**Six-axis robot arm with a pan fork, on a round stand**

**Who and why**
- Plants that move oval pans between stations set in a ring. People do this by hand today.
- The plant runs the arm itself, and its own fitters repair it.
- 400 a year; a middle-priced machine.

**Work**
- Payload 8 kg at 1.4 m reach (to the wrist centre, rounded to the centimetre).
- Pans are 420 to 434 mm long and up to 320 mm wide. They are lifted from below and centred without power. A full pan weighs up to 8 kg besides the fork and may travel slower.
- At least 300° of swing; a half turn with rated payload in under 2 s.
- Repeatability ±0.1 mm.

**Must fit**
- Arm foot: four M16 on a 344 mm square, as on our other plinths.
- Tool face: ISO 9409-1-40-4-M6.
- Our control cabinet: 220 V drives, 5.8 kW of motors in all, rectangular connectors of sizes 24B and 16B.
- One air line and 12 low-voltage lines, brought out on the arm beyond the shoulder.
- Stand and floor fixings within a 950 mm circle on a steel floor plate.
- At most 500 kg complete.

**Surroundings**
- Dry, dusty hall, up to 40 °C. No lubricant may reach the pans.

**Faults and repairs**
- The arm holds its pose when power fails.
- If control fails at full speed and load, the first three axes stop at their ends without a broken casting.
- Fitters change any motor with hand tools.
- Positions survive a power cut and a change of battery.

**Maker**
- A robot builder with its own machining and fitting shop. Tooling that needs thousands of parts to pay back is out, and fitters assemble with one hoist.

**Design reasoning**

**What a pan at full stretch asks**

The worst case at rest is the arm stretched level with a full pan in the fork. I estimate 28 kg of lower arm at 0.28 m from the shoulder, 30 kg of elbow at 0.6, 13.5 kg of forearm at 1.0, 4.5 kg of wrist at 1.3, 5 kg of fork at 1.4 and the 8 kg pan at 1.55. That makes 65 kg m, or about 630 N m. A cycloidal reducer rated at 784 N m covers it.

The links are 170 mm out to the shoulder, 565 to the elbow, then a 170 rise and 640 to the wrist centre. Stretched, that is 170 + 565 + √(170² + 640²) = 1,397 mm. The rise puts the 160 mm forearm tube above the elbow motor's 130 mm flange with 25 mm between them, and the harness passes there.

**Turning without winding up the cables**

A motor on axis 1 would be simplest, but the harness would then run outside. Round a drum of 193 mm radius, 340° of swing needs over 1.1 m of loose loop. So axis 1 is hollow. The 38 mm bundle rises through a lined bore of 40, and a 1.5 kW motor stands 118 mm behind the axis. Its 24-tooth pinion drives a 94-tooth gear on a 32.54:1 hollow reducer, 127:1 together. At 130°/s the motor turns 2,760 rpm of its 3,000.

With the arm out I estimate 97 kg m², rotor included. A 0.25 s ramp then asks 97 × 9.1 = 880 N m, against a peak of 1,225.

Axes 2 and 3 have their motors on the axis, each straight into a 121:1 reducer. A yoke with a second bearing would have to reach round the motor and be bored in line with the first. I let each reducer's own bearings carry the next link. Axis 3 holds about 210 N m of forearm, wrist, fork and pan, out of 412.

**Links: iron below, aluminium above**

The base is grey iron and the turret ductile iron, because their weight loads no arm motor. From the shoulder outward everything cast is A356, since iron would weigh 2.7 times as much.

The lower arm hangs to one side and is twisted. An open channel with a large lid gives easy access to the cables, so I check it at 148 × 58 mm between wall centres and 10 mm wall, with the whole 1,225 N m of axis 1 as an upper bound. The channel sees 3T/(Σb·t²) = 139 MPa in shear, too much for this alloy. A closed box sees T/(2At) = 7 MPa. So the box stays closed, with four round windows under a thin cover. Stress at the window edges is higher; I estimate 50 MPa at 800 N m, to be tested.

At 400 a year, sand patterns and cores pay and permanent moulds for these hollow shapes do not. Walls are 6 to 10 mm in the links and 4.5 in the cast covers, and only seats and holes are machined. Round pieces are turned, and sheet covers and motor plates are laser cut, with no press tools.

**A slim wrist**

A motor on axis 5 would put 30.5 + 45.5 + 108 = 184 mm on one side of the wrist. Instead both 200 W motors lie across the forearm and drive by belts, which keeps it 210 mm wide over the covers. Axis 5 has a 100:1 strain-wave unit. The motor gives 0.64 × 100 × 0.63 = 40 N m. The pan, 323 mm out, takes 25, the fork 9 and the wrist 2, so 36 are used. This is the tightest axis.

Axis 6 goes on through mitre gears to a 50:1 unit rated at 21 N m. Tilting the wrist therefore also turns axis 6, and the controller must correct that.

Axis 4 would be shortest with its motor in line, but the wrist cables need that place. A 400 W motor sits in a hump beside the tube, with a 24:40 belt and a 50:1 strain-wave set. That gives 1.27 × 83 × 0.7 = 74 N m, against 36 with the wrist bent square. The cables run through a tube of 20 mm bore.

Two angular-contact bearings carry the forearm, preloaded by a ground spacer. Their seats in the aluminium nose are 0.04 mm tight. The nose outgrows the steel by 11 × 10⁻⁶ × 85 mm per degree, so the grip lasts to about 60 °C.

**Fork and stand**

The prongs stand 414 mm apart, and each has a nest with 45° bevels that opens to 440 across the pair. With 420 and 434 the longest pan would only rest on the bevels' top edges, and the shortest could slip between the prongs; this leaves 3 mm in hand at each end of a pan. Its ends slide down the bevels, which centres it along its length. Along the prongs it can slide until the nests' round ends or the cross bar stop it, as the bevels run straight there for 62 mm. Midway along the nests, a pan 320 wide clears the cross bar by 6 mm. With the arm out, a 0.25 s ramp pushes the pan sideways at 9.1 × 1.72 m = 15.7 m/s²; 45° bevels without friction hold 9.8, so it can fly off.

The stand is a steel disc, 750 × 65 mm, 225 kg. A welded pedestal would be lighter, but the weight is useful: with the arm's 200 kg it makes 4.2 kN, which at 0.375 m resists 1.6 kN m of tipping. An emergency stop of axis 2 puts an estimated 2.4 kN m on the first axis, so three clamps hold the disc to the floor plate.

**When control fails**

On axis 1 a 22 mm steel pin under the turret meets a block on the base. The drive's peak pushes it with 1,225/0.146 = 8.4 kN. It bends fully at 355 × 22³/6 over a 46 mm lever, about 14 kN, so some 15 to 18 mm of bending absorb the 250 J of a full-speed run. The pin is then replaced with the turret in place. If the drive keeps pushing, it takes 250 J/(14 − 8.4 kN) = 45 mm, too much for the pin. Limit switches on axes 1 to 3 must cut the drives ahead of the stops, which costs some range; their places, trip angles and wiring have to be worked out.

Axis 3 has a 30 × 30 buffer at each end for an estimated 85 J, taken in 15 mm. The weight it carries can add 210/0.14 = 1.5 kN, or 22 J, so buffer and lug are to be tested with it. A drive that keeps pushing with 1,029/0.14 = 7.4 kN adds 110 J over that way, too much for the buffer and its lug. Axis 2 has a 20 × 25 buffer at each end, good for about 30 J where full speed brings 190. Both must grow to take that and the arm's weight; their size and the load on the castings and on reducer 1 have to be worked out.

**Cables, assembly, service**

Motors, reducers, belts, bearings, seals and connectors are bought. The harness crosses axes 2 and 3 in free bows of about three diameters' radius. It comes in four parts joined by in-line connectors, so a damaged part can be replaced alone.

The turret goes on the base first, and reducer 1 is screwed from below before the base meets the stand. Changing that reducer later means lifting the arm off. Then come lower arm, elbow, forearm and wrist. Each step lifts one load, at most the disc's 225 kg, and the brakes hold what already hangs, so one hoist is enough.

Motors 1 to 3 come out from outside, and 4 to 6 from under their covers, on plates that also tension the belts. Each motor holds its axis with its own brake, so the arm must be propped before one is removed. If that is forgotten, it can fall on a fitter, so a sign beside motors 2 and 3 says to secure the arm first. A sign can be overlooked, and a prop can slip: axes 2 and 3 also need bolt-on locks for any angle at which a dead motor leaves them, worked out for 630 and 210 N m. A 4 mm gauge pin through both links restores each zero; on axis 3 it goes in at −20°. The encoder battery sits behind its own hatch.

**Check against the brief**

- Payload: met with the present fork. Holding torques are within ratings with the fork and a full pan, at 90% on axis 5. The new fork must be checked against the 4 N m left there.
- Reach: met, 1,397 mm.
- Pans: missed in part. They are centred along their length but not along the prongs, and nothing keeps them from turning: an elliptical pan of 420 by 320 slips between the prongs once it has turned by 15°. A new fork is needed, with nests that follow the curve of the pans' ends, which the plant has to give, and with upright stops. A halted rise can still toss a pan over them, so their height and the speed of axes 2 and 3 with a pan must suit each other in an emergency stop.
- Swing: met, 340° before the limit switches take their share; they can have 20° at each end, or 0.15 s at full speed.
- Half turn: 180/130 + 0.25 = 1.6 s, met for 8 kg at the tool face. The fork's 5 kg count in that, so a full pan goes slower; its time is to be tested.
- Repeatability: to be tested.
- Foot, tool face, connectors, 220 V and 5.8 kW: met, with four M16 at 344 mm, four M6 on a 40 mm circle, sizes 24B and 16B, and 220 V motors of 1.5 + 2 + 1.5 + 0.4 + 2 × 0.2 = 5.8 kW. Air and 12 lines end on the lower arm's cover: met.
- Floor circle: met, 843 mm over the clamps.
- Mass: met. I budget 411 kg; my sum by link comes nearer 430.
- 40 °C: to be tested, as it leaves the nose 20 K of self-heating.
- Dust and grease: to be tested. Cast covers have gaskets; the sheet covers sit metal to metal.
- Holding without power: met by six spring-applied brakes; the closest is axis 2, with 12 × 121 = 1,452 N m against 630.
- End stops: with the drives off, the pin of axis 1 takes the blow by estimate, but the turret's boss and the base under the block have to be worked out for its force of up to 18 kN; axis 3 is to be tested, as weight adds to the blow there. If the drives keep pushing, missed on both. Missed on axis 2, whose buffers cover only about 50°/s without the arm's weight; stretched level, that alone brings 630/0.13 = 4.8 kN, or 60 J over half their height, so the axis relies on drive and brake.
- Motor changes: met, with the arm propped, for all but motors 2 and 3; missed for those until they have the arm locks.
- Positions: met, if the cell is changed with the encoder supply on.
- Price: not costed; castings, bought drives and shop hours have to be added up before release.

One foundry risk remains. The turret may shrink internally where the far cheek meets the deck, so the first casting will be cut open there.

The model below still lacks these, and all four hold up its release:
- the new fork
- axis 2's buffers
- the limit switches
- the arm locks

design.py (build123d, millimetres) builds the pieces and their assembly, and ends with product, the parts list, where each made piece names the folder of its shop programs. Its other words: bodies: what moves as one, the first standing still; joins: how the copies of a body hold; joints: a tree, each at 0 in the pose drawn; couples: gears, screws, belts and cables; cables: drawn only; order: each copy with the way it comes from, and how far; show: about six seconds of the product at work; stands: false if it is held, hung or bolted down; mounted: what a wall, door or bench holds; carries: the load of its use; yearly: how many are made in a year; spec: the ratings, loads, sizes and flows of such a product; drives: what moves each axis; tools: tool points with their payload; unit: two parts of one bought reducer or screw. Part 1 of 5:

FILE: design.py
"""Six-axis industrial robot arm, 8 kg at 1.4 m, with a fork, on a round stand."""

import math
from functools import cache
from typing import NamedTuple

from build123d import *


# ---------------------------------------------------------------- ways of stating sizes

CUT, KEEP = Mode.SUBTRACT, Mode.INTERSECT
WAYS = {"+X": (1, 0, 0), "-X": (-1, 0, 0), "+Y": (0, 1, 0), "-Y": (0, -1, 0), "+Z": (0, 0, 1), "-Z": (0, 0, -1)}
PITCH = {3: 0.5, 4: 0.7, 5: 0.8, 6: 1, 8: 1.25, 10: 1.5, 12: 1.75, 14: 2, 16: 2}
TAP_DRILL = {3: 2.5, 4: 3.3, 5: 4.2, 6: 5, 8: 6.8, 10: 8.5, 12: 10.2, 14: 12, 16: 14}
CLEARANCE = {3: 3.4, 4: 4.5, 5: 5.5, 6: 6.6, 8: 9, 10: 11, 12: 13.5, 14: 15.5, 16: 18}
COUNTERBORE = {4: 8, 5: 10, 6: 11, 8: 15}
CAP_HEAD = {3: (5.5, 2.5), 4: (7, 3), 5: (8.5, 4), 6: (10, 5), 8: (13, 6), 10: (16, 8), 12: (18, 10), 14: (21, 12), 16: (24, 14)}  # ISO 4762: head, key
BUTTON_HEAD = {4: (7.6, 2.2, 2.5), 5: (9.5, 2.75, 3)}  # ISO 7380: head, height, key
SLIP, TIGHT, SNUG, EDGE = 0.03, 0.01, 0.02, 0.5  # off a spigot; on a bearing's journal (k5); off its seat (N7); the lead-in of every seat
SLIDE, END_PLAY = 0.02, 0.1  # the play of a bearing's sliding ring, across and along; its other ring is pressed
SHRINK = 0.04  # off a bearing's seat in aluminium (P7), which is warmed to 90 C to take it and grips up to 60 C
SEAL_LEAD, LIP_LEAD = (1.2, 30), (1.8, 20)  # width and angle of a lead-in: for an O-ring or the back of a lip seal; for a lip (DIN 3760)
DRILL_POINT = 140


def face(way, x=0, y=0, z=0):
    """The plane through a point that looks along an axis."""
    return Plane((x, y, z), x_dir=WAYS["+Y" if "X" in way else "+X"], z_dir=WAYS[way])


def polar(r, angle):
    return r * math.cos(math.radians(angle)), r * math.sin(math.radians(angle))


def circle_of(count, d, start=0):
    return [polar(d / 2, start + 360 * k / count) for k in range(count)]


def corners_of(w, h, x=0, y=0):
    return [(x + i * w / 2, y + j * h / 2) for i, j in ((1, 1), (-1, 1), (-1, -1), (1, -1))]


def oblong(x0, x1, y0, y1, r=0):
    return [(x0, y0, r), (x1, y0, r), (x1, y1, r), (x0, y1, r)]


def mirrored(half):
    """An outline that is symmetric about its first axis, from its upper half."""
    return [*half, *((p[0], -p[1], *p[2:]) for p in half[::-1] if p[1])]


def lead_length(width, angle):
    return width / math.tan(math.radians(angle))


def stepped(start, outside, inside=(), edge=EDGE, leads=None):
    """The (r, z) outline of a round piece from its steps (diameter, where it ends), with its corners chamfered. leads: the lead-in at each corner (diameter, z) that a seal passes."""
    def side(steps, way):
        points, z0 = [], start
        for k, (d, z1) in enumerate(steps):
            for z, other, inward in ((z0, steps[k - 1][0] if k else None, 1), (z1, steps[k + 1][0] if k + 1 < len(steps) else None, -1)):
                drop = 9 if other is None else way * (d - other) / 2
                c = 0 if drop <= 0 or not d else drop if drop < edge + 0.3 else edge
                c, angle = (leads or {}).get((d, z), (c, 45))
                points += [(d / 2 - way * c, z), (d / 2, round(z + inward * lead_length(c, angle), 6))][::inward]
            z0 = z1
        return [p for k, p in enumerate(points) if not k or math.dist(p, points[k - 1]) > 1e-6]
    return side(outside, 1) + side(inside or [(0, outside[-1][1])], -1)[::-1]


class Holes(NamedTuple):
    """Like holes in one face. kind: plain, tapped or reamed; sunk: the counterbore's diameter and depth."""
    face: Plane
    spots: list
    d: float
    depth: float
    kind: str = "plain"
    through: bool = True
    sunk: tuple = (0, 0)

    @property
    def drill(self):
        return {"plain": self.d, "tapped": TAP_DRILL.get(self.d), "reamed": round(self.d - 0.2, 1)}[self.kind]

    @property
    def drill_depth(self):
        return self.depth + (0 if self.through else {"plain": 0, "tapped": 2 * PITCH.get(self.d, 0), "reamed": 1}[self.kind])


class Seat(NamedTuple):
    """A stepped bore in a face: (diameter, depth) of each step. sealed: the step that an O-ring slides into."""
    face: Plane
    steps: list
    through: bool = True
    sealed: int = -1


def tapped(plane, spots, m, depth, through=False):
    return Holes(plane, spots, m, depth, "tapped", through)


def reamed(plane, spots, d, depth, through=False):
    return Holes(plane, spots, d, depth, "reamed", through)


def cleared(plane, spots, m, depth, sunk=0):
    return Holes(plane, spots, CLEARANCE[m], depth, sunk=(COUNTERBORE[m], sunk) if sunk else (0, 0))


def keyseat(key, d, z):
    """The floor of a keyseat in a shaft along z, DIN 6885."""
    return face("+X", d / 2 - KEYS[key][1], 0, z)


def zero_mark(plane, spot=(0, 0), depth=6, through=False):
    """A hole for the gauge pin. At the zero of an axis (axis 3: at -20 degrees) the pin goes through the one in one link into the one in the other."""
    return reamed(plane, [spot], 4, depth, through)


def dowel_slot(plane, rv):
    """The mouth of the slot for a carrier's dowel, in the face that the carrier stands on; x runs outward."""
    return plane.shift_origin(plane.from_local_coords(rv.dowel[0]))


def radial(angle, z=0, x=0):
    """The plane of the far side about axis 3 or 5, with its x turned up from the link's x by an angle."""
    along, up = polar(1, angle)
    return Plane((x, 0, z), x_dir=(along, 0, up), z_dir=WAYS["-Y"])


class Servo(NamedTuple):
    frame: float
    length: float
    flange: float
    spigot: float
    bolts: list
    screw: int
    shaft: float
    reach: float
    key: float
    end_screw: int


class Cycloid(NamedTuple):
    """A cycloidal reducer, from the seat of its case toward its output."""
    flange_d: float
    flange_t: float
    pilot_d: float
    pilot_t: float
    body_d: float
    carrier_d: float
    back: float
    reach: float
    case_bolts: list
    carrier_bolts: list
    screw: int
    dowel: list
    bore: float
    ring: int  # the bore of the O-ring on the carrier's face, inside its screws


class Wave(NamedTuple):
    """A strain-wave unit with its own output bearing, from its output face toward its input."""
    output_d: float
    centre_d: float  # the pilot bore in the output face
    hole_d: float
    body_d: float
    pilot_d: float
    flange_d: float
    front: float  # the two faces of the flange
    rear: float
    spigot_d: float
    spigot_t: float
    cup_d: float
    hub_d: float
    hub: tuple  # the two ends of the wave generator
    bore: float
    key: int
    output_bolts: list
    output_screw: int
    output_depth: float
    case_bolts: list
    case_screw: int


# ---------------------------------------------------------------- axes

STAND_D, STAND_H, STAND_EDGE = 750, 65, 1.5
ANCHOR_DEPTH = 14  # of the floor screws under the stand; their tips are z = 0
SHOULDER_X, SHOULDER_Z = 170, 580
ARM_L, ELBOW_RISE, FORE_L, WRIST_L = 565, 170, 640, 134
POSE = [37, -32.7, 69, -59, -56, 44.5]  # each axis from its zero
RANGES = [(-170, 170), (-85, 120), (-160, 80), (-180, 180), (-135, 135), (-360, 360)]
STOP_2, STOPS_3 = 123, (-162, 82)  # where the buffers are met; those of axis 1 at 171, the rear one of axis 2 at -94

STAND = Pos(0, 0, ANCHOR_DEPTH)
BASE = STAND * Pos(0, 0, STAND_H)
TURRET = BASE * Rot(0, 0, 90 + POSE[0])
ARM = TURRET * Pos(SHOULDER_X, 0, SHOULDER_Z) * Rot(0, POSE[1], 0)
ELBOW = ARM * Pos(0, 0, ARM_L) * Rot(0, POSE[2], 0)
TUBE = ELBOW * Pos(0, 0, ELBOW_RISE)
FOREARM = TUBE * Rot(POSE[3], 0, 0)
WRIST = FOREARM * Pos(FORE_L, 0, 0) * Rot(0, POSE[4], 0)
TOOL = WRIST * Rot(POSE[5], 0, 0)

# ---------------------------------------------------------------- bought drives

SERVO_1500 = Servo(130, 178, 12, 110, circle_of(4, 145, 45), 8, 22, 55, 6, 6)
SERVO_2000 = SERVO_1500._replace(length=208)
SERVO_200 = Servo(60, 108, 6, 50, circle_of(4, 70, 45), 5, 14, 30, 5, 5)
SERVO_400 = SERVO_200._replace(length=116)
SHAFT_SHOULDER = 7  # from a motor's flange to the shoulder of its shaft
SOCKETS = {"power": (80, 96, 28), "brake": (74, 62, 12), "encoder": (48, 15, 14)}  # out from the axis, in from the rear, thread: no plug fits another socket
PLUG_OUT, PLUG_RUN = {"power": 40, "brake": 22, "encoder": 22}, {"power": 54, "brake": 34, "encoder": 34}

RV_1 = Cycloid(232, 36, 196, 8, 182, 150, 6, 60, circle_of(16, 214, 11.25), circle_of(8, 120, 22.5), 12, [(60, 0)], 71, 82)
RV_2 = Cycloid(222, 14, 190, 13, 160, 140, 18, 58, circle_of(16, 206, 11.25), circle_of(12, 108, 15), 10, [(38, 0)], 42, 50)
RV_3 = Cycloid(190, 12, 160, 11, 145, 124, 20, 47, circle_of(16, 175, 11.25), circle_of(12, 96, 15), 10, [(34, 0)], 42, 50)
WAVE_5 = Wave(58, 14, 10, 70, 72, 93, 28, 38, 56, 3, 50, 21, (24, 45.5), 12, 4, circle_of(8, 32, 22.5), 6, 9, circle_of(8, 82), 5)  # CSG-20-2UH
WAVE_6 = Wave(49.5, 10, 7, 62, 63, 79, 29, 37, 48, 2, 43, 18, (24.3, 45), 10, 3, circle_of(6, 27), 5, 10, circle_of(8, 71, 22.5), 4)  # CSG-17-2UH
RV_RATIOS, WAVE_RATIOS = (32.54, 121, 121), (50, 100, 50)
CARRIER_PILOT, INPUT_SHORT = 4, 14  # depth of a carrier in its recess; an input gear ends so far inside the carrier
DOWEL_D, DOWEL_L, SMALL_DOWEL_D, SMALL_DOWEL_L, WRIST_DOWEL_D, WRIST_DOWEL_L = 8, 20, 6, 12, 4, 8
SLOT_W, SLOT_L, SLOT_DEPTH = DOWEL_D + SLIDE, DOWEL_D + 2, 10  # a carrier is centred by its pilot alone; its dowel clocks it in a radial slot
BEARINGS = {"6812": (60, 78, 10), "7912": (60, 85, 13), "6807": (35, 47, 7), "6902": (15, 28, 7), "6802": (15, 24, 5), "684": (4, 9, 4)}
B_6812, B_7912, B_6807, B_6902, B_6802, B_684 = BEARINGS.values()
FLOAT = 0.6  # behind a bearing whose shaft is located at its other end
SEAT_6812, SEAT_6807, SEAT_6902, SEAT_6802, SEAT_684 = (d + SLIDE for _, d, _ in (B_6812, B_6807, B_6902, B_6802, B_684))
SEAT_7912, JOURNAL_7912 = B_7912[1] - SHRINK, B_7912[0] + TIGHT  # all four rings of the pair that carries the forearm are tight
LIP_SEALS = {"tube": (50, 68, 8), "nose": (95, 110, 10), "lid": (40, 52, 7), "guide": (22, 28, 4), "gear": (18, 28, 6), "flange": (50, 62, 7)}
KEYS = {3: (10, 1.8, 1.4), 4: (10, 2.5, 1.8), 5: (16, 3, 2.3), 6: (42, 3.5, 2.8)}  # DIN 6885, by width: length, depth in the shaft and in the hub
CIRCLIPS = {33: (31.3, 1.5, 38.5), 12: (11.5, 1, 15)}  # DIN 471, by shaft: groove, thickness, outside
CORD, GROOVE_W, GROOVE_H = 2, 2.7, 1.55  # O-rings
MOTOR_RING, WAVE_RING, WASHER_T = 112, 58, 2
MOTOR_RING_STEP = MOTOR_RING + 2 * CORD + 1, GROOVE_H  # an O-ring lies in it, under a plain flange
TRUNK_D, ELBOW_TRUNK_D, BASE_BUNDLE_D, MOTOR_BUNDLE_D = 26, 24, 38, 19  # the harness at axes 2, 3 and 1, and to motor 1 or 2
MARKER_L, PLUG_TIES = 24, {2: 13, 3: 17}  # by motor, the lead that a tie closes on behind its power plug
INLINE = {"Power connector": (28, 116, 19), "Encoder connector": (16, 96, 6), "Wrist power connector": (28, 104, 14), "Wrist signal connector": (28, 104, 10)}  # body, length, cable entry
CLIP_BOSS_D, CLIP_TAB, CLIP_GRIP = 14, 8, 20  # two P-clips on one screw hold a pair of these connectors, so far from their middles
EARTH_SCREW, EARTH_BOSS_D, LUG_T = 5, 15, 1

# ---------------------------------------------------------------- stand and base

CLAMP_ANGLES, CLAMP_W, CLAMP_T, CLAMP_BEND, CLAMP_CORNERS = (188, 310, 69), 44, 6, 6, (3, 6)
CLAMP_IN, CLAMP_WEB, CLAMP_OUT, CLAMP_TOP_R, CLAMP_FOOT_R = 325, 381, 421, 343, 404
CLAMP_HOLES = [cleared(face("+Z", z=STAND_H + CLAMP_T), [(CLAMP_TOP_R, 0)], 14, CLAMP_T), cleared(face("+Z", z=CLAMP_T), [(CLAMP_FOOT_R, 0)], 14, CLAMP_T)]
FOOT_W, FOOT_H, FOOT_BOLTS = 390, 20, corners_of(344, 344)
STAND_HOLES = {
    "base": tapped(face("+Z", z=STAND_H), FOOT_BOLTS, 16, 30),
    "clamps": tapped(face("+Z", z=STAND_H), [polar(CLAMP_TOP_R, a) for a in CLAMP_ANGLES], 14, 26),
    "fixture": Holes(face("-Z"), FOOT_BOLTS, 6.8, STAND_H - 30),  # lead on from the base's holes, for the screws that hold it on the machine
}
DRUM_R, DRUM_H, BASE_WALL = 193, 135, 7
BASE_BOSS_R, BASE_BOSS_Z, CARRIER_Z, ROOF_Z, ROOF_BOSS_D = 103, 154, 140, 122, 150
BOX_W, BOX_Y, BOX_Z0, BOX_Z1, BOX_RIM = 204, -269, 9, 132, 12
STOP_W, STOP_Y0, STOP_Y1, STOP_Z, STOP_H = 48, -180, -128, 150, 46
STOP_SEAT = oblong(-STOP_W / 2 - 1, STOP_W / 2 + 1, STOP_Y0 - 1, STOP_Y1 + 1, 4)
STEM_W, STEM_Y, STEM_Z, STEM_R, CUSHION_T = 14, -163, 26, 5, 5  # behind its front the block narrows to a stem with a cushion on each side
CUSHION_Y = STEM_Y + STEM_R, STOP_Y1
STOP_BOLTS, STOP_DOWELS, CROSS_RIB_Y = [(x, y) for x in (-14, 14) for y in (-167, -138)], [(0, -171), (0, -137)], -152
MARK_1_R, DRAIN_R, DRAIN_BOSS = 181, 33, 22
DRAIN = Plane((*polar(DRUM_R, 37.5), 60), z_dir=(*polar(1, 37.5), 0))  # the grease outlet of axis 1, at the end of a hose from under the reducer
CABLE_TUBE_D, CABLE_TUBE_BORE, CABLE_TUBE_TOP, LINER_BORE = 50, 43, 292, 40
BOX_PAD, FOOT_PAD, FOOT_BLEND = oblong(40, 56, -230, -210, 2), oblong(-140, -116, -198, -190, 2), 10
RIB_T, RIB_Z, RIB_RING_R, RIB_ANGLES = 7, 92, 88, [a + side * b for a in (0, 180) for side in (1, -1) for b in (20, 55)]  # under the roof
TIE_Y, TIE_W, EYE_GAP, BUNDLE_Z = -102, 9, 9, 48  # the eye to which the harness is tied, and the harness under it
TIE_Z = BUNDLE_Z + BASE_BUNDLE_D / 2 + EYE_GAP
BATTERY = face("+Y", y=194, z=74)  # the hatch by which the cell is changed while the connector box stays shut
BATTERY_W, BATTERY_H, BATTERY_RIM, BATTERY_DEPTH = 124, 90, 13, 20
BATTERY_BOLTS = corners_of(BATTERY_W - BATTERY_RIM, BATTERY_H - BATTERY_RIM)
BOARD_W, BOARD_L, BOARD_T, STANDOFF_L, STANDOFF_D = 90, 56, 1.6, 8, 4.2
BOARD_BOLTS, BOARD_PLUG, CELL_Y = corners_of(BOARD_W - 10, BOARD_L - 10), (0, 18), -14
CELL_RIVETS = [(-23.25, CELL_Y + 6), (23.25, CELL_Y - 6)]  # of a Keystone 2460 holder
PANEL_T = 5
PANEL_BOLTS = [(-96, 15), (96, 14), (-96, 126), (30, 126), (96, 126)]
CONNECTORS = {"power": (27, 41, 120), "signal": (38, 92, 93)}  # middle and hood length: Han 24B and 16B
CONNECTOR_W, CONNECTOR_FLANGE, CONNECTOR_OUT, HOSE_D = 43, 5.5, 78, 26
HOSES = {"power": (52, 72, 22), "signal": (84, 78, 42)}  # bend radius, angle, straight tail
USER_SOCKET, AIR_FITTING = (-60, 96), (-60, 51)
BASE_SEAT = Seat(face("+Z", z=BASE_BOSS_Z), [(d, BASE_BOSS_Z - z) for d, z in ((RV_1.body_d + 6, CARRIER_Z + CARRIER_PILOT), (RV_1.carrier_d, CARRIER_Z), (CABLE_TUBE_D, ROOF_Z))])
BASE_SLOT = dowel_slot(face("+Z", z=CARRIER_Z), RV_1)
STOP_SLOT = Plane((*STOP_DOWELS[1], STOP_Z), x_dir=WAYS["+Y"], z_dir=WAYS["+Z"])  # the block's inner dowel is free toward the outer one, and bears sideways
BASE_HOLES = {
    "foot": cleared(face("+Z", z=FOOT_H), FOOT_BOLTS, 16, FOOT_H)._replace(sunk=(28, 2)),
    "carrier": cleared(face("+Z", z=CARRIER_Z), RV_1.carrier_bolts, RV_1.screw, CARRIER_Z - ROOF_Z),
    "stop": cleared(face("-Z", z=ROOF_Z - 2), [(x, -y) for x, y in STOP_BOLTS], 10, STOP_Z - ROOF_Z + 2)._replace(sunk=(18, 2)),
    "stop dowel": reamed(face("+Z", z=STOP_Z), STOP_DOWELS[:1], DOWEL_D, DOWEL_L / 2 + 1),
    "mark": zero_mark(face("+Z", z=STOP_Z), (0, MARK_1_R), 10),
    "drain": tapped(face("-Z", z=ROOF_Z), [(0, -DRAIN_R)], 8, CARRIER_Z - ROOF_Z, True),
    "outlet": tapped(DRAIN, [(0, 0)], 8, DRAIN_BOSS, True),
    "locating": Holes(face("+Z", z=FOOT_H), [(145, -184)], 6, FOOT_H),
    "label": Holes(face("+Z", z=BOX_Z1), [(82, -211)], 3, 4, through=False),
    "battery": tapped(BATTERY, BATTERY_BOLTS, 4, 9),
    "earth": tapped(face("-Y", -78, BOX_Y + 20, 73), [(0, 0)], EARTH_SCREW, 11),
    "panel": tapped(face("-Y", y=BOX_Y), PANEL_BOLTS, 4, 9),
}
PANEL_HOLES = {
    "edge": cleared(face("+Z", z=PANEL_T), PANEL_BOLTS, 4, PANEL_T),
    "connectors": tapped(face("+Z", z=PANEL_T), [p for x, z, l in CONNECTORS.values() for p in corners_of(l + 10, 32, x, z)], 4, PANEL_T, True),
}
STOP_HOLES = {
    "screws": tapped(face("-Z"), BASE_HOLES["stop"].spots, 10, 19),
    "dowels": reamed(face("-Z"), [(x, -y) for x, y in STOP_DOWELS], DOWEL_D - SNUG, DOWEL_L / 2 + 1),
}
CABLE_TUBE = stepped(ROOF_Z, [(CABLE_TUBE_D + 0.07, CARRIER_Z), (55, CARRIER_Z + 6), (CABLE_TUBE_D, CABLE_TUBE_TOP)], [(CABLE_TUBE_BORE, CABLE_TUBE_TOP)], 0.8, {(CABLE_TUBE_D, CABLE_TUBE_TOP): LIP_LEAD})

# ---------------------------------------------------------------- turret

CASE_1_Z = CARRIER_Z + RV_1.reach
SKIRT_R, SKIRT_Z, SKIRT_TOP, DECK_Z, TURRET_WALL = 170, 213, 273, 284, 8
CHEEK_Y, CHEEK_IN, CHEEK_TOP, CRADLE_R, TROUGH_R, TROUGH_Y = 118, 89, 519, 162, 166, -20
CHEEK_BACK = [(-14, CHEEK_TOP), (-14, 479), (-175, 327)]
CHEEK_NOSE = [(60, 281), (258, 431), (250, 445)]
CHEEK_POCKET = [(-116, DECK_Z + 8, 8), (112, DECK_Z + 8, 8), (112, 335, 20), (195, 398, 4), (120, 405, 120), (50, 445, 80), (16, 486, 6), (-116, 358, 12)]
MOTOR_1_X, MOTOR_1_Z, LEDGE_W, LEDGE_T = -118, 292, 134, 16
MODULE, PINION_TEETH, GEAR_TEETH, BACKLASH = 2, 24, 94, 0.12
GEAR_Z, GEAR_FACE, GEAR_JOURNAL_Z, GEAR_HUB_D, GEAR_PILOT_D, GEAR_BORE = 230, (237, 257), 260, 100, 62, 54
GEAR_BOLTS, GEAR_ROOM_D, GEAR_ROOM_Z = circle_of(6, 84), 200, 272
PINION_L, PINION_FACE, PINION_ROOM_D, PINION_ROOM_Z = 50, 24, 64, 224
TUBE_SEAL_Z, TUBE_BOSS_Z = 274, 287
DISC_R, DISC_NEAR, DISC_FAR, MOTOR_2_Y, CASE_2_Y, RECESS_W, GREASE_ROOM_2 = 134, 16, -62, 4, -40, 136, -18
GREASE_ROOM_2_R = 89
RECESS = oblong(-RECESS_W / 2, RECESS_W / 2, -RECESS_W / 2, RECESS_W / 2, 16)
SHELF_Z, BUFFER_AT, BUFFER_D, BUFFER_H = 508, (43, -88), 20, 25
PAD_W, PAD_Z0, PAD_Z1, PAD_Y, PAD_T = 74, 116, 153, -76, 3  # the block on the lower arm that meets both buffers and carries the zero mark
FRONT_STOP = Plane(Pos(SHOULDER_X, 0, SHOULDER_Z) * Rot(0, STOP_2, 0) * face("-X", PAD_W / 2 + 1 + BUFFER_H, BUFFER_AT[1], (PAD_Z0 + PAD_Z1) / 2).location)
MARK_2, GREASE_2 = (8, 143), Plane((SHOULDER_X, 8.5, SHOULDER_Z + 100), z_dir=(0, *polar(1, 38)))
LEAD_Y, LEAD_Z = 79, 311  # the power leads of motors 1 and 2 run straight through their ties and connectors
DECK_CLIP_Y = LEAD_Y - INLINE["Power connector"][0] / 2 - CLIP_TAB
TIE_EYES = [*(Plane((x, side * LEAD_Y, LEAD_Z), x_dir=WAYS["+Z"], z_dir=(0, side, 0)) for x, side in ((102, -1), (-86, -1), (102, 1))),
            Plane((8, 78, 412), x_dir=(0.7, 0, -0.7), z_dir=WAYS["+Y"])]  # hold the leads of motors 1 and 2 before and behind their connectors
HARNESS_HOLE, HARNESS_HOLE_D = (-6, 376), 48
CLIP_SEAT, CLIP_POST_D, CLIP_POST_L, CLIP_SLOPE, CLIP_REACH, CLIP_T = face("-Y", 144, -CHEEK_Y, 376), 18, 70, 37, 24, 1.5  # holds the harness ahead of axis 2
# The drives brake ahead of each end of a range; the stops are met only in a fault. A pin under the skirt meets the cushions of axis 1. It stands the drive's peak of 8.4 kN,
# and bends at 14 to 18 kN, so that 15 mm of it take the 250 J of a run at full speed and load. It is then changed, and no casting
STOP_PIN_R, STOP_PIN_D, STOP_PIN_Z, STOP_PIN_GROOVE, PIN_BOSS_W, PIN_BOSS_Z = 146, 22, (STOP_Z + STEM_Z + 2, 268), (19, 257, 263), 44, 232
STOP_PIN = stepped(STOP_PIN_Z[0], [(STOP_PIN_D - SLIP, STOP_PIN_Z[1])], edge=1)
MARK_1_Z = CASE_1_Z + 1
SHOULDER_FAR, SHOULDER_NEAR = face("-Y", SHOULDER_X, 0, SHOULDER_Z), face("+Y", SHOULDER_X, 0, SHOULDER_Z)
TURRET_SEATS = {
    "case 1": Seat(face("-Z", z=CASE_1_Z), [(RV_1.pilot_d, RV_1.pilot_t + 2)], sealed=0),
    "centre gear": Seat(face("-Z", z=GEAR_JOURNAL_Z), [(SEAT_6812, B_6812[2] + FLOAT), (LIP_SEALS["tube"][1], TUBE_SEAL_Z + LIP_SEALS["tube"][2] - GEAR_JOURNAL_Z), (58, TUBE_BOSS_Z - GEAR_JOURNAL_Z)]),
    "motor 1": Seat(face("+Z", MOTOR_1_X, 0, MOTOR_1_Z), [MOTOR_RING_STEP, (SERVO_1500.spigot, 8)], False),
    "case 2": Seat(SHOULDER_FAR.offset(-DISC_FAR), [(RV_2.flange_d + 3, CASE_2_Y - DISC_FAR), (RV_2.pilot_d, CASE_2_Y - DISC_FAR + RV_2.pilot_t + 2)], False, 1),
    "motor 2": Seat(SHOULDER_NEAR.offset(MOTOR_2_Y), [MOTOR_RING_STEP, (SERVO_2000.spigot, MOTOR_2_Y - GREASE_ROOM_2)]),
}
TURRET_HOLES = {
    "case 1": tapped(face("-Z", z=CASE_1_Z), RV_1.case_bolts, 8, 16),
    "motor 1": tapped(face("+Z", MOTOR_1_X, 0, MOTOR_1_Z), SERVO_1500.bolts, 8, 15),
    "case 2": tapped(SHOULDER_FAR.offset(-CASE_2_Y), RV_2.case_bolts, 8, 18),
    "motor 2": tapped(SHOULDER_NEAR.offset(MOTOR_2_Y), SERVO_2000.bolts, 8, 15),
    "eyes": tapped(face("+Z", z=CHEEK_TOP), [(3, 103), (3, -103)], 10, 18),
    "buffer": tapped(face("+Z", z=SHELF_Z), [BUFFER_AT], 6, 12),
    "front buffer": tapped(FRONT_STOP, [(0, 0)], 6, 12),
    "grease 1": tapped(face("-X", -SKIRT_R, 0, SKIRT_TOP - 8), [(0, 0)], 8, SKIRT_R + MOTOR_1_X - PINION_ROOM_D / 2 + 1, True),
    "grease vent": tapped(face("+Z", z=DECK_Z), [(-42, -DECK_CLIP_Y)], 8, DECK_Z - GEAR_ROOM_Z, True),
    "clip": tapped(CLIP_SEAT, [(0, 0)], 6, TURRET_WALL, True),
    "connectors": tapped(face("+Z", z=DECK_Z + 10), [(0, -DECK_CLIP_Y), (0, DECK_CLIP_Y)], 4, 9),
    "drains": Holes(face("+Z", z=DECK_Z), [(-100, 78), (-100, -78)], 6.6, 14),
    "guard": tapped(face("-X", MOTOR_1_X - LEDGE_W / 2, 0, MOTOR_1_Z - LEDGE_T / 2), [(42, 0), (-42, 0)], 4, 6),
    "grease 2": tapped(GREASE_2.offset(1), [(0, 0)], 10, 14),
    "grease way": Holes(GREASE_2.offset(1), [(0, 0)], 6, 37),
    "mark 1": zero_mark(face("-Z", z=MARK_1_Z), (MARK_1_R, 0), SKIRT_Z + 10 - MARK_1_Z, True),
    "stop pin": reamed(face("-Z", z=PIN_BOSS_Z), [(STOP_PIN_R, 0)], STOP_PIN_D, STOP_PIN_Z[1] - PIN_BOSS_Z),
    "pin screw": tapped(face("+X", SKIRT_R, 0, sum(STOP_PIN_GROOVE[1:]) / 2), [(0, 0)], 6, SKIRT_R - STOP_PIN_R - STOP_PIN_GROOVE[0] / 2, True),
    "mark 2": zero_mark(SHOULDER_FAR.offset(-DISC_FAR), MARK_2, 12, True),
}
CENTRE_GEAR = stepped(GEAR_Z, [(GEAR_HUB_D, GEAR_FACE[0]), (MODULE * (GEAR_TEETH + 2), GEAR_FACE[1]), (66, GEAR_JOURNAL_Z), (B_6812[0] + TIGHT, GEAR_JOURNAL_Z + 11)], [(GEAR_PILOT_D, GEAR_Z + 4), (GEAR_BORE, GEAR_JOURNAL_Z + 11)])
GEAR_HOLES = [cleared(face("+Z", z=GEAR_FACE[1]), GEAR_BOLTS, 6, GEAR_FACE[1] - GEAR_Z, 7), Holes(face("+Z", z=GEAR_FACE[1]), circle_of(10, 138, 18), 25, GEAR_FACE[1] - GEAR_FACE[0])]
PINION = stepped(0, [(36, PINION_L - PINION_FACE), (MODULE * (PINION_TEETH + 2), PINION_L)], [(SERVO_1500.shaft, PINION_L)])
PINION_WASHER_D, PINION_WASHER_T, QUENCH_R = 32, 3, 0.8

# ---------------------------------------------------------------- lower arm

ARM_ROWS = [(0, 96, -122, -134), (125, 91, -126, -192), (417, 79, -168, -236), (457, 80, -150, -242), (505, 86, -124, -209), (ARM_L, 97, -124, -176)]  # height, half width, near face, far face
ARM_WALL, ARM_EDGE, ARM_ROOM, HUB_WALL_R = 10, 7, (66, 505), 91
HUBS = {"shoulder": (0, 100, DISC_FAR - 2, -134, CASE_2_Y - RV_2.reach, -116, RV_2), "elbow": (ARM_L, 101, -123, -177, -100 - RV_3.reach, -161, RV_3)}  # height, radius, near face, far face, carrier, screw seat
HUB_COVER_D, HUB_ROOM_D, HUB_BOLTS, COVER_T = 166, 146, circle_of(4, 156, 45), 2
HUB_RELIEF_D, HUB_RELIEF = 44, 2
MARK_3_R, MARK_3_ANGLE = 132, -104
DOG_R, DOG_W, DOG_Y, DOG_RIB_Y, DOG_ANGLE = (120, 160), 34, -123, -198, MARK_3_ANGLE + 20  # the block on the arm that meets the elbow's buffers and carries its zero mark
ARM_SLOPE = math.degrees(math.atan2(ARM_ROWS[1][3] - ARM_ROWS[3][3], ARM_ROWS[3][0] - ARM_ROWS[1][0]))
HATCH = face("-Y", 0, (ARM_ROWS[1][3] + ARM_ROWS[3][3]) / 2, (ARM_ROWS[1][0] + ARM_ROWS[3][0]) / 2).rotated((ARM_SLOPE, 0, 0)).offset(3)
HATCH_W, HATCH_L, HATCH_RIM, GROMMET_Y, GROMMET_HOLE = 136, 296, 17, 95, 38
ARM_COVER_OUTLINE = oblong(-HATCH_W / 2, HATCH_W / 2, -HATCH_L / 2, HATCH_L / 2, 12)
HATCH_PAD = oblong(-HATCH_W / 2 - 2, HATCH_W / 2 + 2, -HATCH_L / 2 - 2, HATCH_L / 2 + 2, 14)
ARM_SOCKET, ARM_AIR, SOCKET_HOLE, AIR_HOLE = (-30, -10), (30, -10), 24.4, 12.4
ARM_WINDOWS = [((0, -GROMMET_Y), 72), ((0, GROMMET_Y), 72), (ARM_SOCKET, 40), (ARM_AIR, 26)]  # round and far apart, so that the arm twists as a closed box
HATCH_BOLTS = [(x, y) for x in (-59, 59) for y in (-132, -44, 44, 132)]
ARM_COVER_HOLES = cleared(face("+Z", z=COVER_T), HATCH_BOLTS, 4, COVER_T)
ARM_EARTH = HATCH.offset(-6).shift_origin(HATCH.from_local_coords((-24, 119, -6)))
ARM_HOLES, ARM_SEATS, ARM_SLOTS = {"hatch": tapped(HATCH, HATCH_BOLTS, 4, ARM_WALL + 3, True), "earth": tapped(ARM_EARTH, [(0, 0)], EARTH_SCREW, 11)}, {}, {}
ARM_HOLES["label"] = Holes(Plane(radial(148).from_local_coords((HUBS["shoulder"][1], 0, 114)), z_dir=radial(148).x_dir), [(0, 0)], 4, 5, through=False)
ARM_HOLES["connectors"] = tapped(HATCH.offset(-54), [(-33, -CLIP_GRIP), (33, ARM_AIR[1])], 4, 9)  # reached through the outlets' windows; the power connectors lie midway between the grommets
ARM_HOLES["mark 2"] = zero_mark(face("+Y", y=PAD_Y), (MARK_2[0], -MARK_2[1]))
ARM_HOLES["mark 3"] = zero_mark(face("+Y", 0, DOG_Y, ARM_L), polar(MARK_3_R, -DOG_ANGLE), 10)
for name, (z, r, near, far, carrier, seat, rv) in HUBS.items():
    ARM_SEATS[name] = Seat(face("+Y", 0, near, z), [(rv.body_d + 5, near - carrier - CARRIER_PILOT), (rv.carrier_d, near - carrier)], False)
    ARM_SEATS[name + " screws"] = Seat(face("-Y", 0, far + 3, z), [(HUB_ROOM_D, seat - far - 3)], False)
    ARM_HOLES[name] = cleared(face("-Y", 0, seat, z), rv.carrier_bolts, rv.screw, carrier - seat)
    ARM_HOLES[name + " grease"] = tapped(face("-Y", 0, seat + HUB_RELIEF, z), [(0, 0)], 8, carrier - seat - 2 * HUB_RELIEF, True)
    ARM_SLOTS[name] = dowel_slot(face("+Y", 0, carrier, z), rv)
    ARM_HOLES[name + " cover"] = tapped(face("-Y", 0, far + 3, z), HUB_BOLTS, 4, 8)

# ---------------------------------------------------------------- elbow housing and axis 4; x runs along the tube

RING_R, RING_FAR, RING_NEAR, MOTOR_3_Y, GREASE_ROOM_3, CASE_3_Y = 122, -120, -54, -52, -74, HUBS["elbow"][4] + RV_3.reach
TUBE_R, TUBE_WALL, TUBE_BACK, TUBE_FRONT, BULKHEAD_T = 80, 6, -128, 150, 10
HUMP_FRONT, HUMP_FLANK, HUMP_BLEND = -12, 0.23, 6
TUBE_PAD_X, TUBE_PAD_Y = (-40, -12), (-14, 52)
HUMP_ROWS = [(0, 103, 88, 53, 0), (19, 102.3, 87.4, 52, 0), (65, 87, 74, 39, 8), (81, 68, 58, 32, 10)]  # height on the rear cover, crown, the corner out and across, and drop
DOME_H, DOME_R, DOME_DROP, COVER_WALL, GASKET_T, GASKET_GAP = 89, 56, 11, 4.5, 1.5, 1.2
DOME_NOTCHES, DOME_FLANGE = [(83, 47, 50), (83, -47, -50), *((*polar(73, a), a) for a in (100, -100, 180))], 6
DOME_BOLTS = [p[:2] for p in DOME_NOTCHES]
DOME_ENTRY, DOME_ENTRY_D = Plane((-139, *polar(TUBE_R, -66)), x_dir=WAYS["+X"], z_dir=(0, *polar(1, -66))), 20
ENTRY_WALL, ENTRY_LIP, ENTRY_SQUEEZE = 9, 2, 0.2  # of the grommet that fills this notch down to the gasket
GREASE_ROOM_3_R = 76
GREASE_OUT, GREASE_IN = (-75, -10), (-73, 24)  # a grease gun's coupler, 15 across, passes the flange of motor 3
PASSAGE_X, PASSAGE_Z, PASSAGE_D, LINER_L, VENT_POCKET = 79, 94, 30, 56, 5
# The buffers of axis 3 take the 85 J of a run at full speed and load in half their length, at 15 kN; their lugs on the far side stand 20 kN
ELBOW_BUFFER_D, ELBOW_BUFFER_H, LUG_W, LUG_TOP, LUG_HEAD, GUSSET_Y = 30, 30, 48, 16, 14, -96
LUG_R, LUG_SEAT, LUG_Y = sum(DOG_R) / 2, DOG_W / 2 + ELBOW_BUFFER_H, DOG_Y - ELBOW_BUFFER_D / 2 - LUG_TOP
LUG_SECTION = mirrored([(80, LUG_W / 2), (18, LUG_W / 2), (-LUG_TOP, 11, 12)])
LUGS = [(radial(DOG_ANGLE + stop), side, length, root) for stop, side, length, root in zip(STOPS_3, (-1, 1), (100, 66), (-66, RING_FAR + 3))]
LUG_SEATS = [Plane(plane.from_local_coords((LUG_R, side * LUG_SEAT, ELBOW_BUFFER_D / 2 - DOG_Y)), x_dir=WAYS["+Y"], z_dir=plane.y_dir * -side) for plane, side, *_ in LUGS]
GUSSET = [(95, 10), (120, 10), (LUG_R + LUG_W / 2 + 1, LUG_SEAT - 4, 6), (LUG_R + LUG_W / 2 + 1, 118, 4), (95, 134)]  # ties the second lug to the ring and the pedestal
MOTOR_4_SLOT = oblong(18, 41, -58, -22, 5)  # motor 4 comes out with its plugs on
BELT_PITCH, BELT_W, BELT_BACK, SMALL_TEETH, LARGE_TEETH = 5, 9, 1.8, 24, 40  # HTD 5M
MOTOR_4_X, MOTOR_4_Y, MOTOR_WINDOW = -138, 58.6, 64
PLATE_T, PLATE_BOLTS, TENSION = 6, [(0, 38), (0, -38)], 1.5  # a motor plate slides so far either way
PLATE_WASHER_T = 1  # ISO 7089 M5; it bridges the plate's slot
MOTOR_BOSS = mirrored([(-31, 0), (-31, 16, 10), (-8, 45, 10), (70, 45, 6), (70, 20)])
KEEPER_BOLTS, LID_HUB_D = [(0, 31), (0, -31)], 74
FUNNEL_D, FUNNEL_L = (41, 58), 12  # leads the rear bearing of the input shaft into its bore, in which it floats
NOSE_R, NOSE_BACK, NOSE_FRONT, NOSE_PILOT_D, NOSE_SEAT = 81, 44, 196, 122, 170
NOSE_BOLTS = circle_of(6, 143, 15)  # the screws pass between the grease ways and the dowel
BEARINGS_4, SHAFT_4_END, SHAFT_4_FLANGE, NECK_X = (112, 158), 96, 184, 198
NECK_BOLTS, NECK_DOWEL, NECK_PILOT_D = circle_of(8, 80, 22.5), [(40, 0)], 44
NOSE_DOWEL, MARK_4_R, MARK_LUG_W, MARK_LUG_T = (0, -71), 66, 16, 10
SPLINE_D, SPLINE_X, SPLINE_BOLTS, CUP_D, CUP_BOLTS = 110, (54, 74), circle_of(12, 100, 15), 81, circle_of(8, 45, 22.5)  # strain-wave set of size 32
LID_BEARING_X, LID_FLANGE_X, INPUT_4_X, GUIDE_D, GUIDE_WALL, GUIDE_X = 30.5, NOSE_BACK, (-170, 76), 22, 1, (-176, 140)
LID_D, LID_RING_X, LID_SEAL_X, SOCKET_ROOM_D = 114, 51, 41, 90  # the socket of the locknut is 88.5 across
INPUT_4_D, INPUT_4_BORE, GENERATOR_BORE, GENERATOR_X, LOCKNUT_T = 38, 25, 33, (50, 68), 11
TUBE_AXIS = face("+X", z=ELBOW_RISE)
TUBE_REAR = face("-X", z=ELBOW_RISE)
ELBOW_SEATS = {
    "case 3": Seat(face("-Y", y=RING_FAR), [(RV_3.flange_d + 3, CASE_3_Y - RING_FAR), (RV_3.pilot_d, CASE_3_Y - RING_FAR + RV_3.pilot_t + 2)], False, 1),
    "motor 3": Seat(face("+Y", y=MOTOR_3_Y), [MOTOR_RING_STEP, (SERVO_1500.spigot, MOTOR_3_Y - GREASE_ROOM_3)]),
    "nose": Seat(TUBE_AXIS.offset(TUBE_FRONT), [(NOSE_PILOT_D, 18)]),
    "input shaft": Seat(TUBE_REAR.offset(-MOTOR_4_X), [(SEAT_6807, TUBE_BACK + BULKHEAD_T - MOTOR_4_X)]),
}
PASSAGE = Seat(face("-Y", PASSAGE_X, RING_FAR, PASSAGE_Z), [(PASSAGE_D, MOTOR_3_Y - RING_FAR)], False)
ELBOW_HOLES = {
    "case 3": tapped(face("-Y", y=CASE_3_Y), RV_3.case_bolts, 8, 20),
    "motor 3": tapped(face("+Y", y=MOTOR_3_Y), SERVO_1500.bolts, 8, 15),
    "grease": tapped(face("+Y", y=RING_NEAR), [GREASE_OUT, GREASE_IN], 8, 11),
    "grease way": Holes(face("+Y", y=RING_NEAR), [GREASE_OUT, GREASE_IN], 4, 36),
    "label": Holes(face("+Y", y=RING_NEAR), [(3, 72)], 4, 5, through=False),
    "fixture": Holes(LUGS[1][0].offset(-RING_FAR - 1), [(111, 76)], 6.6, GUSSET_Y - RING_FAR),
    "mark": zero_mark(face("+Y", y=-90), polar(MARK_3_R, -MARK_3_ANGLE), -90 - RING_FAR, True),
    **{f"buffer {k + 1}": tapped(seat, [(0, 0)], 8, 14) for k, seat in enumerate(LUG_SEATS)},
    "nose": tapped(TUBE_AXIS.offset(TUBE_FRONT), NOSE_BOLTS, 6, 17),
    "dowel": reamed(TUBE_AXIS.offset(TUBE_FRONT), [NOSE_DOWEL], SMALL_DOWEL_D - SNUG, 7),
    "dome": tapped(TUBE_REAR.offset(-TUBE_BACK), DOME_BOLTS, 4, 11),
    "plate": tapped(face("-X", MOTOR_4_X, MOTOR_4_Y, ELBOW_RISE), PLATE_BOLTS, 5, 12),
    "vents": Holes(TUBE_REAR.offset(-TUBE_BACK - VENT_POCKET), [(-44, 14), (-30, -40)], 6.6, BULKHEAD_T - VENT_POCKET),
}
DOME_HOLES = cleared(face("-Z"), DOME_BOLTS, 4, DOME_FLANGE)
NOSE = stepped(NOSE_BACK, [(NOSE_PILOT_D - 2, TUBE_FRONT - 16), (NOSE_PILOT_D - 0.12, TUBE_FRONT), (2 * NOSE_R, NOSE_FRONT)],
               [(LID_D, SPLINE_X[0] + 1), (SPLINE_D, SPLINE_X[1]), (SOCKET_ROOM_D, BEARINGS_4[0]), (SEAT_7912, BEARINGS_4[0] + B_7912[2]), (79, BEARINGS_4[1]), (SEAT_7912, BEARINGS_4[1] + B_7912[2]), (100, NOSE_FRONT - LIP_SEALS["nose"][2]), (LIP_SEALS["nose"][1], NOSE_FRONT)],
               leads={(LID_D, NOSE_BACK): SEAL_LEAD})
NOSE_CHAMFER = 3
NOSE = [(r - NOSE_CHAMFER + EDGE, z) if (r, z) == (NOSE_R - EDGE, NOSE_FRONT) else (r, NOSE_FRONT - 3 * NOSE_CHAMFER) if (r, z) == (NOSE_R, NOSE_FRONT - EDGE) else (r, z) for r, z in NOSE]
NOSE_GREASE = Plane((*polar(NOSE_R, -3), TUBE_FRONT + 5), z_dir=(*polar(1, -3), 0))
RETURN_R, RETURN_ANGLE, RETURN_X = 51, 210, 82  # old grease leaves the gear by a drilled way to the outlet
NOSE_OUTLET, NOSE_CROSS = (Plane((*polar(r, RETURN_ANGLE), x), z_dir=(*polar(1, RETURN_ANGLE), 0)) for r, x in ((NOSE_R, TUBE_FRONT + 5), (NOSE_PILOT_D / 2 - 1, RETURN_X)))

NOSE_HOLES = {
    "tube": cleared(face("+Z", z=NOSE_FRONT), NOSE_BOLTS, 6, NOSE_FRONT - TUBE_FRONT, NOSE_FRONT - NOSE_SEAT),
    "spline": tapped(face("-Z", z=SPLINE_X[1]), SPLINE_BOLTS, 5, 14),
    "grease": tapped(NOSE_GREASE, [(0, 0)], 6, 9),
    "grease way": Holes(NOSE_GREASE, [(0, 0)], 4, NOSE_R - 39),
    "return": Holes(face("-Z", z=SPLINE_X[1]), [polar(RETURN_R, -RETURN_ANGLE)], 7, TUBE_FRONT + 7 - SPLINE_X[1], through=False),
    "cross": tapped(NOSE_CROSS, [(0, 0)], 6, NOSE_PILOT_D / 2 - SOCKET_ROOM_D / 2, True),
    "outlet": tapped(NOSE_OUTLET, [(0, 0)], 6, 9),
    "outlet way": Holes(NOSE_OUTLET, [(0, 0)], 4, NOSE_R - RETURN_R),
    "dowel": reamed(face("-Z", *NOSE_DOWEL, TUBE_FRONT), [(0, 0)], SMALL_DOWEL_D, 7),
    "mark": zero_mark(face("+Z", z=NOSE_FRONT), (0, -MARK_4_R), 8),
}
CABLE_GRIP_D, CABLE_GRIP_L, WRIST_CABLES = 32, 16, {(5, "power"): (5, 0), (6, "power"): (-5, 0), (5, "encoder"): (0, 6), (6, "encoder"): (0, -6)}
CABLE_D = {"power": 6, "encoder": 4, "branch": 15}
LOCK_THREAD, LOCK_RELIEF = (SHAFT_4_END, BEARINGS_4[0] - 1), (BEARINGS_4[0] - 1, BEARINGS_4[0] + 3, 57)  # M60 x 2
SHAFT_4 = stepped(SHAFT_4_END, [(B_7912[0] - SLIP, LOCK_RELIEF[1] - 2), (JOURNAL_7912, BEARINGS_4[1] + B_7912[2]), (67, SHAFT_4_FLANGE), (LIP_SEALS["nose"][0], NECK_X), (NECK_PILOT_D - SLIP, NECK_X + 4)],
                  [(32, SHAFT_4_END + 4), (GUIDE_D + 0.1, GUIDE_X[1]), (CABLE_GRIP_D, NECK_X + 4)], leads={(LIP_SEALS["nose"][0], SHAFT_4_FLANGE): SEAL_LEAD})
SHAFT_4_HOLES = {
    "neck": cleared(face("+Z", z=NECK_X), NECK_BOLTS, 6, NECK_X - SHAFT_4_FLANGE),
    "dowel": reamed(face("+Z", z=NECK_X), NECK_DOWEL, SMALL_DOWEL_D, 7),
    "cup": tapped(face("-Z", z=SHAFT_4_END), CUP_BOLTS, 6, 12),
}
# The locknut clamps both inner rings on a spacer, which is ground to suit the nose's shoulders and the tight seats, and so sets the pair's preload
ROLL_SPACER_D, ROLL_SPACER_X = (67, B_7912[0] + 0.1), (BEARINGS_4[0] + B_7912[2], BEARINGS_4[1])
LID = stepped(LID_BEARING_X, [(LID_HUB_D, LID_FLANGE_X), (LID_D - SLIDE, SPLINE_X[0])], [(SEAT_6807, LID_BEARING_X + B_6807[2]), (44, LID_SEAL_X), (LIP_SEALS["lid"][1], SPLINE_X[0] - 3), (CUP_D + 5, SPLINE_X[0])])
LID_HOLES = {"nose": cleared(face("+Z", z=SPLINE_X[0]), SPLINE_BOLTS, 5, SPLINE_X[0] - LID_FLANGE_X), "keeper": tapped(face("-Z", z=LID_BEARING_X), KEEPER_BOLTS, 4, 9)}
TRACK_X = LID_BEARING_X + B_6807[2], GENERATOR_X[0]  # the hardened ring that the lid's seal runs on; it also holds the bearing to its shoulder
PULLEY_SEAT_D, GENERATOR_SEAT_D = B_6807[0] - 0.06, GENERATOR_BORE + 0.07
INPUT_4 = stepped(INPUT_4_X[0], [(PULLEY_SEAT_D, MOTOR_4_X), (B_6807[0] + TIGHT, MOTOR_4_X + B_6807[2]), (INPUT_4_D, LID_BEARING_X), (B_6807[0] + TIGHT, GENERATOR_X[0]), (GENERATOR_SEAT_D, INPUT_4_X[1])],
                  [(INPUT_4_BORE, INPUT_4_X[1] - LIP_SEALS["guide"][2]), (LIP_SEALS["guide"][1], INPUT_4_X[1])])
GUIDE_TUBE = stepped(GUIDE_X[0], [(GUIDE_D, GUIDE_X[1])], [(GUIDE_D - 2 * GUIDE_WALL, GUIDE_X[1])], 0.2, {(GUIDE_D, GUIDE_X[1]): (0.5, LIP_LEAD[1])})
PULLEY_KEY = keyseat(5, PULLEY_SEAT_D, MOTOR_4_X - 16)
CLIP_GROOVE_4 = GENERATOR_X[1], GENERATOR_X[1] + CIRCLIPS[GENERATOR_BORE][1] + END_PLAY
PULLEY_HUB, PULLEY_FLANGE, PULLEY_L, PULLEY_WASHER_T = 11, 2, 24, 1.5
LARGE_PULLEY_L, SET_SCREW_Z, SET_FLAT = SHAFT_SHOULDER + PULLEY_L, 12, 0.5
TOOTH_GAP_D, TOOTH_DEPTH, TOOTH_TIP_R = 3.2, 2.1, 0.5  # HTD 5M


def pulley_d(teeth):
    return round(teeth * BELT_PITCH / math.pi - 1.14, 2)


SMALL_PULLEY = stepped(0, [(18.2, 1.5), (25, PULLEY_HUB), (44, PULLEY_HUB + PULLEY_FLANGE), (pulley_d(SMALL_TEETH), PULLEY_L)], [(SERVO_200.shaft, PULLEY_L)], 0.3)
LARGE_PULLEY = stepped(0, [(39, 3), (52, SHAFT_SHOULDER + PULLEY_HUB), (68, SHAFT_SHOULDER + PULLEY_HUB + PULLEY_FLANGE), (pulley_d(LARGE_TEETH), LARGE_PULLEY_L)], [(B_6807[0], LARGE_PULLEY_L)], 0.3)
LARGE_PULLEY_HOLES = [tapped(face(way, z=SET_SCREW_Z).offset(26), [(0, 0)], 5, 9.5, True) for way in ("+Y", "-X")]
SHAFT_FLATS = {way: face(way, z=MOTOR_4_X - SET_SCREW_Z).offset(B_6807[0] / 2 - SET_FLAT) for way in ("-Y", "-X")}

# ---------------------------------------------------------------- forearm, wrist and fork

FORE_W, FORE_R, FORE_BACK, FORK_GAP, FORK_X, FORE_WALL = 64, 56, 263, 44, 519, 7  # half width, half height
FORK_RELIEF, WRIST_BUFFER_D, WRIST_BUFFER_H = 4, 15, 23  # the wrist meets its buffers at 136 degrees, 4 before the root of the fork
NECK_W, NECK_CORNER, NECK_WALL = 50, 17, 22
NECK_STRIP, CHEEK_BOSS_R, CHEEK_RELIEF = oblong(212, 256, -28, -21, 2), 53, 4
SIDE_H, SIDE_TOP_R, SIDE_TOP_X, SIDE_FLANGE = 40, 39, (292, FORE_L + 48), 6
SIDE_NOTCHES = [(271, 0, 180), *((x, side * 49.5, side * 90) for x in (332, 480, 621) for side in (1, -1))]
SIDE_BOLTS = [p[:2] for p in SIDE_NOTCHES]
MOTOR_5_X, MOTOR_6_X, WINDOW_X = 455, 365, (330, 490)
WRIST_W, WRIST_R, WRIST_FRONT = 42, 44, 72  # half width, half height
SLEEVE_D, CARTRIDGE_D, CAP_PILOT_D, CAP_DOWEL = 43, 36, 80, (-37, -27)
WRIST_FLOOR, OUT_5, OUT_6 = 25, 30.5, 113  # from the wrist centre to the inside of its right wall, and to the output faces of reducers 5 and 6
SEAT_5, REAR_5, SEAT_6 = OUT_5 + WAVE_5.front, OUT_5 + WAVE_5.rear, OUT_6 - WAVE_6.rear
HUB_5, HUB_6 = [OUT_5 + end for end in WAVE_5.hub], [OUT_6 - end for end in WAVE_6.hub[::-1]]
MITRE_MODULE, MITRE_TEETH, MITRE_FACE, MITRE_BACK, MITRE_BORE, MITRE_SCREW_Z = 1.5, 20, 6, 28, 10, 22.5
HOLDER_START, SLEEVE_RING_Z, CARTRIDGE_RING_Z, COLLAR_X, SPACER_L = 30, 36, 57, 66, 17  # from the wrist centre
SLEEVE_TOP = FORE_W + SHAFT_SHOULDER
SLEEVE_BEARINGS, CARTRIDGE_BEARINGS = ((end - 2 * B_6902[2] - SPACER_L, end - B_6902[2]) for end in (SLEEVE_TOP, HUB_6[0]))
CAP_R, CAP_FRONT, CAP_FLANGE, CAP_BOLTS, CAP_RIM_R, CAP_RIM, SUNK_M4 = 44, 130, 12, corners_of(70, 74), 39, 6, 4.5
MARK_5_R, MARK_5_ANGLE, MARK_6_X = 62, -27, 126.5
FLANGE_D, FLANGE_RECESS, FLANGE_DEPTH, FLANGE_BOLTS, FLANGE_DOWEL = 50, 25, 6, circle_of(4, 40, 45), [(0, 20)]  # ISO 9409-1-40-4-M6
FORE_AXIS, WRIST_LEFT, WRIST_RIGHT = face("+X"), face("+Y", FORE_L), face("-Y", FORE_L)
FOREARM_SEATS = {
    "neck": Seat(face("-X", NECK_X), [(NECK_PILOT_D, NECK_WALL)]),
    "bearing": Seat(WRIST_LEFT.offset(FORE_W), [(SEAT_6812, B_6812[2] + FLOAT), (73, FORE_W - FORK_GAP)]),
    "reducer": Seat(WRIST_RIGHT.offset(FORE_W), [(WAVE_5.flange_d + 1, FORE_W - SEAT_5), (WAVE_5.pilot_d, FORE_W - FORK_GAP)]),
}
FOREARM_HOLES = {
    "neck": tapped(face("-X", NECK_X), NECK_BOLTS, 6, 15),
    "dowel": reamed(face("-X", NECK_X), NECK_DOWEL, SMALL_DOWEL_D - SNUG, 7),
    "left cover": tapped(face("+Y", y=FORE_W), SIDE_BOLTS, 4, 11),
    "right cover": tapped(face("-Y", y=-FORE_W), SIDE_BOLTS, 4, 11),
    "plate 6": tapped(face("+Y", MOTOR_6_X, FORE_W), PLATE_BOLTS, 5, FORE_WALL + 1, True),
    "plate 5": tapped(face("-Y", MOTOR_5_X, -FORE_W), PLATE_BOLTS, 5, FORE_WALL + 1, True),
    "reducer": tapped(WRIST_RIGHT.offset(SEAT_5), WAVE_5.case_bolts, WAVE_5.case_screw, SEAT_5 - FORK_GAP, True),
    "mark 4": zero_mark(face("-X", NECK_X, 0, -MARK_4_R), depth=MARK_LUG_T, through=True),
    "mark 5": zero_mark(WRIST_RIGHT.offset(FORK_GAP + MARK_LUG_T), polar(MARK_5_R, MARK_5_ANGLE), MARK_LUG_T, True),
    "buffers": tapped(face("+X", FORK_X), [(-33, 44), (-33, -44)], 4, 8),
}
SIDE_HOLES = cleared(face("-Z"), SIDE_BOLTS, 4, SIDE_FLANGE)
SIDE_RELIEF_D, SIDE_RELIEF = WAVE_5.flange_d + 2, 4.5  # clears the flange of reducer 5
WRIST_SEATS = {
    "sleeve": Seat(face("+Y", y=WRIST_W), [(SLEEVE_D, WRIST_W + WRIST_FLOOR)], False, 0),
    "cartridge": Seat(face("+X", SEAT_6), [(WAVE_6.spigot_d, SEAT_6 - COLLAR_X), (CARTRIDGE_D, SEAT_6 - HOLDER_START + 1), (CARTRIDGE_D - 3, SEAT_6 - 6)], sealed=1),
    "output": Seat(face("-Y", y=-WRIST_W), [(WAVE_5.pilot_d + 1, WRIST_W - OUT_5)], False),
}
WRIST_PORTS = {name: Plane((x, 0, z), z_dir=(x, 0, z)) for name, (x, z) in (("inlet", polar(WRIST_R, 150)), ("outlet", polar(WRIST_R, -150)))}  # for the mitre gears' grease
WRIST_HOLES = {
    **{name: tapped(port, [(0, 0)], 6, 9) for name, port in WRIST_PORTS.items()},
    **{name + " way": Holes(port, [(0, 0)], 4, WRIST_R - SLEEVE_D / 2 + 1) for name, port in WRIST_PORTS.items()},
    "mark": zero_mark(face("-Y", y=-WRIST_W), polar(MARK_5_R, MARK_5_ANGLE)),
    "centre": reamed(face("-Y", y=-OUT_5), [(0, 0)], WAVE_5.centre_d, OUT_5 - WRIST_FLOOR, True),
    "output": cleared(face("-Y", y=-OUT_5), WAVE_5.output_bolts, WAVE_5.output_screw, OUT_5 - WRIST_FLOOR),
    "sleeve": tapped(face("+Y", y=WRIST_W), circle_of(6, 52, 30), 4, 13),
    "reducer": tapped(face("+X", SEAT_6), WAVE_6.case_bolts, WAVE_6.case_screw, 10),
    "cap": tapped(face("+X", WRIST_FRONT), CAP_BOLTS, 4, 10),
    "dowel": reamed(face("+X", WRIST_FRONT), [CAP_DOWEL], WRIST_DOWEL_D - SNUG, 4.5),
}

# Axis 5: a steel hub centres the wrist on the reducer's output and spreads the pull of its eight M6, which hold 210 N m by friction.
# The tilt shaft carries the wave generator between a bearing in that hub and a sealed one in the lid
TILT_HUB_T, TILT_HUB_END, TILT_LID_T, TILT_LID_W, TILT_BEARING = 2, OUT_5 + B_684[2], 4, 70, HUB_5[1] + 1
TILT_PULLEY, SHAFT_END = TILT_BEARING + B_6802[2], FORE_W + SERVO_200.reach
TILT_HUB = stepped(WRIST_FLOOR - TILT_HUB_T, [(SLEEVE_D - 0.6, WRIST_FLOOR), (WAVE_5.centre_d - SLIDE, TILT_HUB_END)], [(0, OUT_5 - 1.5), (7.5, OUT_5 - END_PLAY), (SEAT_684, TILT_HUB_END)], 0.2)
TILT_HUB_HOLES = cleared(face("-Z", z=WRIST_FLOOR - TILT_HUB_T), WAVE_5.output_bolts, WAVE_5.output_screw, TILT_HUB_T)
